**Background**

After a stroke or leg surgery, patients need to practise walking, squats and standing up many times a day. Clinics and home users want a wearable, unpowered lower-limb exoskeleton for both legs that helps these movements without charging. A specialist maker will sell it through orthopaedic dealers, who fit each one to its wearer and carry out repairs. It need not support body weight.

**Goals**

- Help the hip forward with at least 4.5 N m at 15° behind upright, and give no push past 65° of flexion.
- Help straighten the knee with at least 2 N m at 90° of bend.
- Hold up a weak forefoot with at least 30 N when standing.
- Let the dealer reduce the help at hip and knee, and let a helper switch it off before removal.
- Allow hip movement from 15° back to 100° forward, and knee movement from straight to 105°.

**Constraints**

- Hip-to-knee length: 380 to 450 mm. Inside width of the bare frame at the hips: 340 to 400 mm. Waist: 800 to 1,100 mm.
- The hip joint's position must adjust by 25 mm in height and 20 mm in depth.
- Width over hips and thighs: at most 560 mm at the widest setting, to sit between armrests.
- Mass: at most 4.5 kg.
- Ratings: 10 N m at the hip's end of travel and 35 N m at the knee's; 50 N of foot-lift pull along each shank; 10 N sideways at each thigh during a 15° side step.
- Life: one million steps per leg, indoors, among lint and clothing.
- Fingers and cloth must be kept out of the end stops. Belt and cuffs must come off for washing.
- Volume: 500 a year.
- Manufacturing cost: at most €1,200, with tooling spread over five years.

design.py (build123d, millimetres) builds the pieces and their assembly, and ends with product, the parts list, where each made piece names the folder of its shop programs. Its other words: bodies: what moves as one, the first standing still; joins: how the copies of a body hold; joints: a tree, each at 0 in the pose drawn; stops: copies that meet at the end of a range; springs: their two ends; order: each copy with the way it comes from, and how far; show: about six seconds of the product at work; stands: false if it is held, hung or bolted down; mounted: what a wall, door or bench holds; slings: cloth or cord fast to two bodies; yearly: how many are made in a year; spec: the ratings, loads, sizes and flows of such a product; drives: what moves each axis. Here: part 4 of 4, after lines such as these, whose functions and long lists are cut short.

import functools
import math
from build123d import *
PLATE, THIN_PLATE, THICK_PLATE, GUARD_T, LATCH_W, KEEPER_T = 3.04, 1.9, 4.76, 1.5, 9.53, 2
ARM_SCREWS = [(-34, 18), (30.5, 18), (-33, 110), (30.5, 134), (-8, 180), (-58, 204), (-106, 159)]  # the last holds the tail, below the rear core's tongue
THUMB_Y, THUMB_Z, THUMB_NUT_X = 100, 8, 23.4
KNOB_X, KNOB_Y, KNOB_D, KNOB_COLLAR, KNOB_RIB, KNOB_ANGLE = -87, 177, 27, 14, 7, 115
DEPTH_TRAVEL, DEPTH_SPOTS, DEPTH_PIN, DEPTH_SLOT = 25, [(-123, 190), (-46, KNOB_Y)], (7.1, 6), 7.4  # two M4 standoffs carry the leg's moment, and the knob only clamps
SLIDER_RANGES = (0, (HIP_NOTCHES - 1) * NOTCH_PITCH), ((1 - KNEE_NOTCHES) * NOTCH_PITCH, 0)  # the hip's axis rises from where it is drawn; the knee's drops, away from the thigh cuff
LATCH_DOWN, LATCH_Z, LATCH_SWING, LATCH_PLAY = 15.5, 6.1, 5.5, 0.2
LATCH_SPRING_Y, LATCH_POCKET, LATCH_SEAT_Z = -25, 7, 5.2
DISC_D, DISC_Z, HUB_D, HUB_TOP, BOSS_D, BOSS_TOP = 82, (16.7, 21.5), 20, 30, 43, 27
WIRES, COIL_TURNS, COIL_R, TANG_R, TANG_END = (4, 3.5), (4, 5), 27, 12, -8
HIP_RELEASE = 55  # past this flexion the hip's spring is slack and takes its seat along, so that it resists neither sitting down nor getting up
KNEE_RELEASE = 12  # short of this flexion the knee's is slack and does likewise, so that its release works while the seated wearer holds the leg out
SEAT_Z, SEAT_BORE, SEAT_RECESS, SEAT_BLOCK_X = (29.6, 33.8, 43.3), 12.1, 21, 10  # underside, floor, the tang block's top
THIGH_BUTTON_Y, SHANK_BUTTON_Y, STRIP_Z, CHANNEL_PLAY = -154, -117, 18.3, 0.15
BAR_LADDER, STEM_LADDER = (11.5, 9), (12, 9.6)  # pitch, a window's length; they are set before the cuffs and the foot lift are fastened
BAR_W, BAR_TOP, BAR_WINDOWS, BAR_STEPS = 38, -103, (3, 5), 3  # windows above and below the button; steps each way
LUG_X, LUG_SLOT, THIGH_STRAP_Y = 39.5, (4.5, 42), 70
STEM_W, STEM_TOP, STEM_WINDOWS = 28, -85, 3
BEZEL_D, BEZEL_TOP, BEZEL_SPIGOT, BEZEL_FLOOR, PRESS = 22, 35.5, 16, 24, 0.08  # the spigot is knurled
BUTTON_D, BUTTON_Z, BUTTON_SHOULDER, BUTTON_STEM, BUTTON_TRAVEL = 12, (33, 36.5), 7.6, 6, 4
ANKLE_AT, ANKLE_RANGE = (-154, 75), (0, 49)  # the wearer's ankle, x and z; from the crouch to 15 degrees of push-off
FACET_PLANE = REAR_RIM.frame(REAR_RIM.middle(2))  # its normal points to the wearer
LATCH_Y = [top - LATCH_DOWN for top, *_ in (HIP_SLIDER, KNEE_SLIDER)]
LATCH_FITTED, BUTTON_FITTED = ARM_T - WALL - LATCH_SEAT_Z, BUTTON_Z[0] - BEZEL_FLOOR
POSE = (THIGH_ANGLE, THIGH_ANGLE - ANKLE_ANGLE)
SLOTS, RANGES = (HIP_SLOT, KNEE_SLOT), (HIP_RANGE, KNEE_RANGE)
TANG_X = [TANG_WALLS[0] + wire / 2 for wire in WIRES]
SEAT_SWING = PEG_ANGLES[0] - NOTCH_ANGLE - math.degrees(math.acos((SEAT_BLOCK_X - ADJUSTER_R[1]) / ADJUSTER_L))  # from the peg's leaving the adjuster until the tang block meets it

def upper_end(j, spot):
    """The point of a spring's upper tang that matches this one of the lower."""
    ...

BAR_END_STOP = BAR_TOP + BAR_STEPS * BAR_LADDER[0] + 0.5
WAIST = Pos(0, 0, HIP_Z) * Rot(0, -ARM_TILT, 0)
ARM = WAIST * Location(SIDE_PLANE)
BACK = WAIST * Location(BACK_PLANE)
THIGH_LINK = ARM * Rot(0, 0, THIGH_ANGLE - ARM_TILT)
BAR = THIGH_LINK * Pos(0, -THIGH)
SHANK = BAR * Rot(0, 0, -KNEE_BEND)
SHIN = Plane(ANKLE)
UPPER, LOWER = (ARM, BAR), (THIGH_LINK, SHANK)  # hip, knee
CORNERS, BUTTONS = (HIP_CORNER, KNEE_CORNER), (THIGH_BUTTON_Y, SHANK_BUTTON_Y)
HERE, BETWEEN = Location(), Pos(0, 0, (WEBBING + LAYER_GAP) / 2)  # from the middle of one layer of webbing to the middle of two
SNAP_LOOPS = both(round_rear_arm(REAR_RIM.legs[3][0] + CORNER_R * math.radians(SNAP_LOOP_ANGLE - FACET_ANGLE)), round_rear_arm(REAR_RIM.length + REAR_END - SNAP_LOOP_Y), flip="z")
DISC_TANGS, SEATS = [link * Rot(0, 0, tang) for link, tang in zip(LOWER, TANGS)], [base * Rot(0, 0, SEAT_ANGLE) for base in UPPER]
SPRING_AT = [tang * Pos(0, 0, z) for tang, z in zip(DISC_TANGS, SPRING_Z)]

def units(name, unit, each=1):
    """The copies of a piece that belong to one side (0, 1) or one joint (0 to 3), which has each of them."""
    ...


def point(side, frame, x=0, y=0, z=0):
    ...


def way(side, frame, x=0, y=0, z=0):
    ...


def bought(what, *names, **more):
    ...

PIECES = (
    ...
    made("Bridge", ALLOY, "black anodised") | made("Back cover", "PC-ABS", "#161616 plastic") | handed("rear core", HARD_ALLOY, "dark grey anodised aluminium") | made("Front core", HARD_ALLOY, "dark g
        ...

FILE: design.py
    | bought("press stud 12, black brass", "Press stud", material="brass", finish="blackened steel", grams=1.4, set=True)
    | bought("quick-release buckle for 38 mm webbing, black", "Buckle socket", material="pom", finish="black plastic", grams=6.4)
    | bought("quick-release buckle for 38 mm webbing, black", "Buckle plug", material="pom", finish="black plastic", grams=5.6)
    | bought("strap keeper 25 mm, nickel-plated steel", "Strap keeper", material="steel", finish="chrome", grams=1.4)
    | bought("oval wire loop 104 x 14, nickel-plated steel", "Cuff loop", material="steel", finish="chrome", grams=15)
    | bought("rectangular strap ring 20 mm, acetal, black", "Toe ring", "Lift ring", material="pom", finish="black plastic", grams=0.8)
    | bought("three-bar strap slide 20 mm, acetal, black", "Lift slide", material="pom", finish="black plastic", grams=1.2)
    | bought("three-bar strap slide 25 mm, acetal, black", "Back slide", "Side slide", material="pom", finish="black plastic", grams=1.5)
    | bought("three-bar strap slide 38 mm, acetal, black", "Cuff slide", material="pom", finish="black plastic", grams=2)
)

BODIES, JOINS, JOINTS, STOPS, SPRINGS, SLINGS = {"waist": []}, [], [], [], [], []


def each_of(unit, *names, each=1):
    return [copy for name in names for copy in units(name, unit, each)]


def join(copies, other, how):
    JOINS.extend([copy, other, how] for copy in ([copies] if isinstance(copies, str) else copies))

def joint(name, kind, on, at, axis, travel, stops=(), **more):
    """The body of this name moves on another; stops are the copies that meet at the ends of its travel."""
    JOINTS.append({"name": name, "type": kind, "on": on, "moves": name, "at": at, "axis": axis, "range": list(travel), **more})
    STOPS.extend({"joint": name, "at": end, "between": pair} for end, pair in zip(travel, stops) if pair)


def put(copies, ahead=None, travel=20):
    copies = [copies] if isinstance(copies, str) else copies
    return {"put": copies, "from": ahead, "travel": travel} if ahead else {"put": copies}


def laid(how, *copies):
    # Soft pieces are sewn together flat, and then threaded through the frame and wrapped round the wearer
    return [{"put": [copy], "in_place": how} for copy in copies]


def slid(copy, strap):
    return {"put": [copy], "along": strap}


def group(name, steps, ahead=None, travel=20):
    return [{"group": name, "steps": steps}, put(f"@{name}", ahead, travel)]


def sprung_joint(side, j, name, hand, on, link, cover, track):
    """Hip (j = 0) or knee (1) of one side: its bodies and joints, and the steps that build it. The slider runs on track."""
    u, upper, lower, kind = 2 * side + j, UPPER[j], LOWER[j], ("Hip", "Knee")[j]
    slider, disc, ring, cap, coil = (*each_of(side, f"{kind} slider", f"{kind} disc", f"{kind} ring", f"{kind} cap"), f"{hand} {kind.lower()} spring-1")
    latch, latch_pin, latch_spring, base, guard, pivot, foot_washer, foot_screw, pin, sleeve, adjuster, washer, screw, centre, bezel, button, button_spring, pawl, pawl_screw = each_of(
        u, "Latch", "Latch pin", "Latch spring", "Joint base", "Guard", "Pivot", "Pivot washer", "Pivot screw", "Stop pin", "Stop sleeve", "Adjuster", "Adjuster washer", "Adjuster screw", "Centre disc",
        "Bezel", "Button", "Button spring", "Pawl", "Pawl screw")
    seat = f"{hand} knee seat-1" if j else f"Hip seat-{side + 1}"
    e_clip, wave, disc_set_screw, seat_set_screw = each_of(u, "E-clip", "Wave spring", "Disc set screw", "Seat set screw")
    bushes, pegs, out, inward, tip = units("Bush", u, 2), [*units("Peg", u, 2), *units("Knee peg", side, j)], way(side, upper, z=1), way(side, upper, z=-1), Vector(TANG_X[j], TANG_END)
    BODIES[f"{name} slider"] = [base, slider, latch_pin, latch_spring, guard, pivot, foot_washer, foot_screw, pin, sleeve, e_clip, wave, adjuster, washer, screw, *units("Slider keeper", u),
                                *units("Keeper screw", u, 4), *each_of(u, "Slider insert", "Base screw", each=2)]
    BODIES[f"{name} latch"] = [latch]
    BODIES[f"{name} spring seat"] = [seat, *pegs, seat_set_screw, coil]
    BODIES[name] = [link, cover, disc, disc_set_screw, ring, cap, centre, bezel, button_spring, *bushes, *units(("Loop plate", "Stem keeper")[j], side), *units("Ring screw", u, 3),
                    *each_of(u, "Disc insert", "Disc screw", "Plate insert", "Plate screw", each=4)]
    BODIES[f"{name} button"] = [button, pawl, pawl_screw]
    join(units("Slider insert", u, 2), slider, "press")  # the knurled inserts are melted in, here and in the link
    join([*each_of(u, "Disc insert", "Plate insert", each=4), bezel], link, "press")
    join(bushes, disc, "press")
    join([pin, latch_pin], base, "press")
    join(sleeve, pin, "press")
    join(cap, ring, "snap")
    join(centre, cap, "glue")
    freed = {f"{name} latch": LATCH_SWING} | ({} if j else {f"{hand.lower()} thumb screw": THUMB_TURN})
    joint(f"{name} slider", "slide", on, point(side, upper), way(side, upper, y=1), SLIDER_RANGES[j], [[base, track]] * 2, after=freed, holds_by=[latch, track])
    joint(f"{name} latch", "hinge", f"{name} slider", point(side, upper, 0, LATCH_Y[j], LATCH_Z), way(side, upper, x=1 if side else -1), (0, LATCH_SWING))
    turn = [angle - POSE[j] for angle in RANGES[j]]
    joint(name, "hinge", f"{name} slider", point(side, upper, z=DISC_Z[1]), [0, 1 if j else -1, 0], turn, [[disc, pin]] * 2, holds_by="load")  # the load is the wearer's leg
    joint(f"{name} spring seat", "hinge", f"{name} slider", point(side, upper, z=SEAT_Z[1]), [0, -1, 0], (0, round(SEAT_SWING, 1)), [[pegs[0], adjuster], [seat, adjuster]], after={name: turn[1 - j]})
    joint(f"{name} button", "slide", name, point(side, lower, 0, BUTTONS[j], BEZEL_TOP), inward, (0, BUTTON_TRAVEL), [[pawl, bezel], [button, bezel]])
    SPRINGS.extend([
        {"copy": coil, "from": [name, point(side, SPRING_AT[j], *tip)], "to": [f"{name} spring seat", point(side, SPRING_AT[j], *upper_end(j, tip))]},
        {"copy": latch_spring, "from": [f"{name} latch", point(side, upper, 0, LATCH_Y[j] + LATCH_SPRING_Y, LATCH_SEAT_Z)],
         "to": [f"{name} slider", point(side, upper, 0, LATCH_Y[j] + LATCH_SPRING_Y, LATCH_SEAT_Z + LATCH_FITTED)]},
        {"copy": button_spring, "from": [name, point(side, lower, 0, BUTTONS[j], BEZEL_FLOOR)], "to": [f"{name} button", point(side, lower, 0, BUTTONS[j], BUTTON_Z[0])]}])
    # The set screws are started before the spring goes in, and tightened on its tangs before disc, spring and seat go into the link
    cartridge = [put(disc), put(bushes[0], inward), put(bushes[1], out), put(disc_set_screw, way(side, DISC_TANGS[j], x=1), 30), put(coil, out, 30),
                 *group(f"{name} spring seat", [put(seat), put(pegs, out), put(seat_set_screw, way(side, SEATS[j], x=1))], out)]
    return [
        put(base), put(pin, out), put(sleeve, out), put(pivot, out), put(foot_washer, inward), put(foot_screw, inward),
        put(latch, out, 30), put(latch_pin, way(side, upper, x=-1 if side else 1), 40), put(latch_spring, out),
        *group(f"{name} cover", [put(slider), put(units("Slider insert", u, 2), inward)], out, 30), put(units("Base screw", u, 2), inward), put(guard, out, 30),
        *group(f"{name} link", [
            put(link), put(each_of(u, "Disc insert", "Plate insert", each=4), inward), *group(f"{name} disc", cartridge, inward, 35), put(units("Disc screw", u, 4), inward),
            put(cover, out, 30), put(ring, out), put(units("Ring screw", u, 3), inward),
            put(bezel, out), put(button_spring, out), put(button, out), put(pawl, inward), put(pawl_screw, inward)], out, 30),
        {"put": [e_clip], "path": [[14 * v for v in way(side, SEATS[j], y=-1)], [25 * v for v in out]]},
        put(wave, out), put(adjuster, out), put(washer, out), put(screw, out), *group(f"{name} cap", [put(cap), put(centre, out)], out)]


def one_side(side):
    """The arm, the leg and its soft goods: returns the steps for the rear arm, the rest of the frame, and the cuffs."""
    hand = ("Right", "Left")[side]
    name, out, inward = hand.lower(), way(side, ARM, z=1), way(side, ARM, z=-1)
    rear_core, rear_shell, shell, link, cover, shank, sling = (f"{hand} {piece}-1" for piece in ("rear core", "rear shell", "front shell", "thigh link", "thigh cover", "shank plate", "heel sling"))
    core, knob_nut, knob, thumb_nut, thumb, bar, stem, loop_plate, stem_keeper, knee_shell, belt_strap, anchor_tab, side_slide = each_of(
        side, "Front core", "Knob nut", "Depth knob", "Thumb nut", "Thumb screw", "Thigh bar", "Cuff slider", "Loop plate", "Stem keeper", "Knee shell", "Belt strap", "Anchor tab", "Side slide")
    thigh_cuff, thigh_tape, cuff_loop, calf_cuff, calf_tape, ankle, ankle_tape, heel, forefoot, instep_tape, toe = each_of(
        side, "Thigh cuff", "Thigh tape", "Cuff loop", "Calf cuff", "Hook tape", "Ankle strap", "Ankle tape", "Heel band", "Forefoot band", "Instep tape", "Toe strap")
    lifts, thigh_bindings = units(f"{hand} lift strap", 0, 2), each_of(side, "Thigh binding", "Tail binding", each=2)
    thigh_straps, calf_straps = each_of(side, "Front thigh strap", "Rear thigh strap"), each_of(side, "Front calf strap", "Rear calf strap")
    depth_pins, anchor_nuts, tabs, calf_bindings, cuff_slides, lift_tabs, lift_rings, toe_rings = (
        units(piece, side, 2) for piece in ("Depth pin", "Anchor nut", "Loop tab", "Calf binding", "Cuff slide", "Lift tab", "Lift ring", "Toe ring"))
    low_slides, top_slides = (units("Lift slide", 2 * side + k, 2) for k in (0, 1))
    BODIES[f"{name} arm"] = [core, shell, knob_nut, thumb_nut, belt_strap, anchor_tab, side_slide, *depth_pins, *anchor_nuts, *each_of(side, "Anchor washer", "Anchor screw", each=2),
                             *units("Front shell screw", side, len(ARM_SCREWS))]
    BODIES[f"{name} knob"], BODIES[f"{name} thumb screw"] = [knob], [thumb]
    BODIES[f"{name} thigh bar"] = [bar, thigh_cuff, cuff_loop, cuff_slides[0], thigh_tape, *thigh_straps, *thigh_bindings, *tabs]
    BODIES[f"{name} calf"] = [stem, calf_cuff, cuff_slides[1], calf_tape, *calf_straps, *calf_bindings, *lift_tabs, *lift_rings]
    BODIES[f"{name} ankle"] = [sling, ankle, ankle_tape, heel, forefoot, instep_tape, toe, *lifts, *toe_rings, *low_slides, *top_slides]
    SLINGS.extend([strap, "waist", f"{name} arm"] for strap in (PELVIC_STRAPS[side], SIDE_STRAPS[side]))
    join(units("Bridge nut", side, 2), rear_core, "press")
    join([knob_nut, *depth_pins, *anchor_nuts], core, "press")
    join(thigh_straps, bar, "tie")
    join(calf_straps, stem, "tie")
    join([*thigh_straps, *thigh_bindings, *tabs, thigh_tape], thigh_cuff, "sew")
    join(tabs, cuff_loop, "tie")
    join(anchor_tab, belt_strap, "sew")
    for lift, tab, lift_ring, *fittings in zip(lifts, lift_tabs, lift_rings, toe_rings, low_slides, top_slides):
        join([lift_ring, *fittings], lift, "tie")
        join(lift_ring, tab, "tie")
        SLINGS.append([lift, f"{name} calf", f"{name} ankle"])
    join(toe_rings, toe, "tie")
    join(cuff_slides[0], thigh_straps[0], "tie")
    join(cuff_slides[1], calf_straps[1], "tie")
    join([*calf_straps, *calf_bindings, sling, *lift_tabs, calf_tape], calf_cuff, "sew")
    join([ankle, heel, forefoot], sling, "sew")
    join(ankle_tape, ankle, "sew")
    join([toe, instep_tape], forefoot, "sew")
    joint(f"{name} arm", "slide", "waist", point(side, ARM, KNOB_X, KNOB_Y, PLATE), way(side, ARM, x=1), (0, DEPTH_TRAVEL), [[pin, rear_core] for pin in depth_pins],
          after={f"{name} knob": KNOB_TURN}, holds_by=[knob, rear_core])
    joint(f"{name} knob", "screw", f"{name} arm", point(side, ARM, KNOB_X, KNOB_Y), out, (0, 5.5 * 360), pitch=1, comes_out=True)
    joint(f"{name} thumb screw", "screw", f"{name} arm", point(side, ARM, THUMB_NUT_X, THUMB_Y, THUMB_Z), way(side, ARM, x=1), (0, 10.5 * 360), pitch=0.7, comes_out=True)
    hip = sprung_joint(side, 0, f"{name} hip", hand, f"{name} arm", link, cover, core)
    joint(f"{name} thigh bar", "slide", f"{name} hip", point(side, THIGH_LINK, 0, THIGH_BUTTON_Y, STRIP_Z), way(side, THIGH_LINK, y=1), (-BAR_STEPS * BAR_LADDER[0] - BAR_OVERRUN, BAR_END_STOP - BAR_TOP),
          [[bar, f"Button-{2 * side + 1}"], [bar, link]], after={f"{name} hip button": BUTTON_TRAVEL}, holds_by=[f"Pawl-{2 * side + 1}", bar])
    knee = sprung_joint(side, 1, f"{name} knee", hand, f"{name} thigh bar", shank, knee_shell, bar)
    joint(f"{name} calf", "slide", f"{name} knee", point(side, SHANK, 0, SHANK_BUTTON_Y, STRIP_Z), way(side, SHANK, y=1), (-STEM_OVERRUN, (STEM_WINDOWS - 1) * STEM_LADDER[0] + STEM_OVERRUN),
          [[stem, f"Button-{2 * side + 2}"]] * 2, after={f"{name} knee button": BUTTON_TRAVEL}, holds_by=[f"Pawl-{2 * side + 2}", stem])
    joint(f"{name} ankle", "hinge", f"{name} calf", point(side, HERE, ANKLE_AT[0], SHIN.origin.Y, ANKLE_AT[1]), [0, 1, 0], ANKLE_RANGE, flexes=sling, holds_by="load")
    keepers = [[put(units("Slider keeper", u), inward), put(units("Keeper screw", u, 4), inward)] for u in (2 * side, 2 * side + 1)]
    knee += [put(stem, inward), put(stem_keeper, inward), put(units("Plate screw", 2 * side + 1, 4), inward), put(bar, inward), *keepers[1]]
    leg = [*hip, *group(f"{name} lower leg", knee, inward, 50), put(loop_plate, inward), put(units("Plate screw", 2 * side, 4), inward)]
    facet, back = WAIST * Location(FACET_PLANE), way(0, BACK, z=1)
    rear = [*group(f"{name} rear core", [put(rear_core), put(units("Bridge nut", side, 2), back)], back), put(units("Bridge screw", side, 2), way(0, BACK, z=-1)),
            put(rear_shell, way(side, facet, z=-1), 60), put(units("Rear shell screw", side, 2), way(side, facet, z=1))]
    frame = [*group(f"{name} front core", [put(core), put(knob_nut, inward), put(depth_pins, inward), put(anchor_nuts, out)], inward),
             *group(f"{name} front shell", [put(shell), put(thumb_nut, inward)], out), put(units("Front shell screw", side, len(ARM_SCREWS)), inward), put(knob, out, 30),
             *group(f"{name} leg", leg, out, 50), *keepers[0], put(thumb, way(side, ARM, x=1), 40)]
    cuffs = [*laid("threaded", *thigh_straps), slid(cuff_slides[0], thigh_straps[0]), *laid("wound", thigh_cuff, thigh_tape, *thigh_bindings, *tabs), slid(cuff_loop, tabs[0]),
             *laid("threaded", *calf_straps), slid(cuff_slides[1], calf_straps[1]),
             *laid("wound", calf_cuff, calf_tape, *calf_bindings, *lift_tabs, sling, ankle, ankle_tape, heel, forefoot, instep_tape),
             *map(slid, lift_rings, lift_tabs), *laid("threaded", toe, *lifts), *map(slid, [*toe_rings, *low_slides, *top_slides], 3 * lifts)]
    return rear, frame, cuffs


KNOB_TURN, THUMB_TURN = 360, 720  # enough to free their slides
BAR_OVERRUN, STEM_OVERRUN = ((window - BUTTON_STEM) / 2 for _, window in (BAR_LADDER, STEM_LADDER))  # past the last window, until it meets the button's stem
LOOPS, SIDE_STRAPS, PELVIC_STRAPS = units("Snap loop", 0, 4), ["Right side strap-1", "Left side strap-1"], ["Short pelvic strap-1", "Long pelvic strap-1"]
REARS, FRAMES, CUFFS = (right + other for right, other in zip(one_side(0), one_side(1)))
BELT_STRAPS, BACK_PAIR, SIDE_SLIDES = (units(piece, 0, 2) for piece in ("Belt strap", "Back strap", "Side slide"))
HARNESS, HARNESS_SLIDES, WINGS = [*BACK_PAIR, *SIDE_STRAPS], [*units("Back slide", 0, 2), *SIDE_SLIDES], ["Right belt wing-1", "Left belt wing-1"]
FLAP_TAPES, *WING_TAPES = (units("Hook tape", k, 2) for k in (1, 2, 3))
KEEPERS, KEEPER_LOOPS = units("Strap keeper", 0, 4), [loop for loop in LOOPS[1::2] for _ in range(2)]
join([*LOOPS, *WING_TAPES[0], *WING_TAPES[1]], "Belt-1", "sew")
join(FLAP_TAPES, WINGS[0], "sew")
join("Belt binding-1", WINGS[1], "sew")
for tapes, wing in zip(WING_TAPES, WINGS):
    join(tapes, wing, "sew")  # here the tape's hooks hold the wing, and it peels off
join(HARNESS, "Shoulder yoke-1", "sew")
join(BACK_PAIR, "Bridge-1", "tie")
for k, loop in enumerate(LOOPS):
    join(units("Press stud", k, 2), loop, "stake")
for slide, strap in zip([*HARNESS_SLIDES, *KEEPERS], [*HARNESS, *KEEPER_LOOPS]):
    join(slide, strap, "tie")
for slide, strap in zip(SIDE_SLIDES, BELT_STRAPS):
    join(strap, slide, "sew")
join("Buckle socket-1", PELVIC_STRAPS[0], "tie")
join("Buckle plug-1", PELVIC_STRAPS[1], "tie")


def stance(right, other, seconds):
    legs = [{f"{name} hip": hip - POSE[0], f"{name} hip spring seat": max(hip - HIP_RELEASE, 0), f"{name} knee": knee - POSE[1],
             f"{name} knee spring seat": max(KNEE_RELEASE - knee, 0), f"{name} ankle": ankle}
            for name, (hip, knee, ankle) in (("right", right), ("left", other))]
    return {"move": legs[0] | legs[1], "seconds": seconds}


STRIKE, STANCE, PUSH, SWING = (25, 3, 34), (0, 10, 24), (-15, 10, 45), (20, 60, 32)
UPRIGHT, RAISE, SQUAT, CROUCH = (0, 0, 34), (85, 95, 30), (55, 80, 9), (*POSE, 0)

product = {
    "name": "Lower-limb rehabilitation exoskeleton",
    "yearly": 500,
    "pieces": PIECES,
    "bodies": BODIES,
    "joins": JOINS,
    "joints": JOINTS,
    "stops": STOPS,
    "springs": SPRINGS,
    "slings": SLINGS,
    "drives": [],  # it is passive: the wearer moves it, helped by the four springs and the lift straps
    "order": [
        put("Bridge-1"), *REARS, put("Back cover-1", way(0, BACK, z=1)), put(units("Back cover screw", 0, 4), way(0, BACK, z=-1)), *FRAMES,
        *laid("threaded", *BELT_STRAPS, *units("Anchor tab", 0, 2), *PELVIC_STRAPS), *[put(units(piece, side, 2), way(side, ARM, z=-1)) for side in (0, 1) for piece in ("Anchor washer", "Anchor screw")],
        *map(slid, ("Buckle socket-1", "Buckle plug-1"), PELVIC_STRAPS), *laid("wound", *LOOPS), *map(slid, KEEPERS, KEEPER_LOOPS),
        *[put(units("Press stud", k, 2), way(0, place, x=1)) for k, place in enumerate(SNAP_LOOPS)],
        *laid("wound", "Belt-1", *WING_TAPES[0], *WING_TAPES[1], *WINGS, "Belt binding-1", *FLAP_TAPES),
        *laid("threaded", *HARNESS), *map(slid, HARNESS_SLIDES, HARNESS), *laid("wound", "Shoulder yoke-1"), *CUFFS],
    "show": [stance(STRIKE, PUSH, 0.7), stance(STANCE, SWING, 0.5), stance(PUSH, STRIKE, 0.5), stance(SWING, STANCE, 0.5), stance(STRIKE, PUSH, 0.5),
             stance(RAISE, UPRIGHT, 1.1), stance(UPRIGHT, UPRIGHT, 0.8), stance(SQUAT, SQUAT, 1), stance(CROUCH, CROUCH, 0.8)],
    "stands": False,
    "mounted": ["Belt-1"],  # it is worn: the wearer's waist carries the belt
    "spec": {
        "grams": 3400,
        # The left leg is the right one's mirror image, and bears the same
        "loads": [{"joint": "right hip", "newton_metres": 10},  # a leg swung against its end stop
                  {"joint": "right knee", "newton_metres": 35},  # the empty shank plate let go against its stop, should the release be forgotten
                  {"on": "Cuff slider-1", "newtons": 50, "way": way(0, SHANK, y=-1)},  # the pull of the foot lift
                  {"on": "Thigh bar-1", "newtons": 10, "way": way(0, BAR, z=1), "at": point(0, BAR, 0, THIGH_STRAP_Y)}],  # a step aside of 15 degrees
    },
}
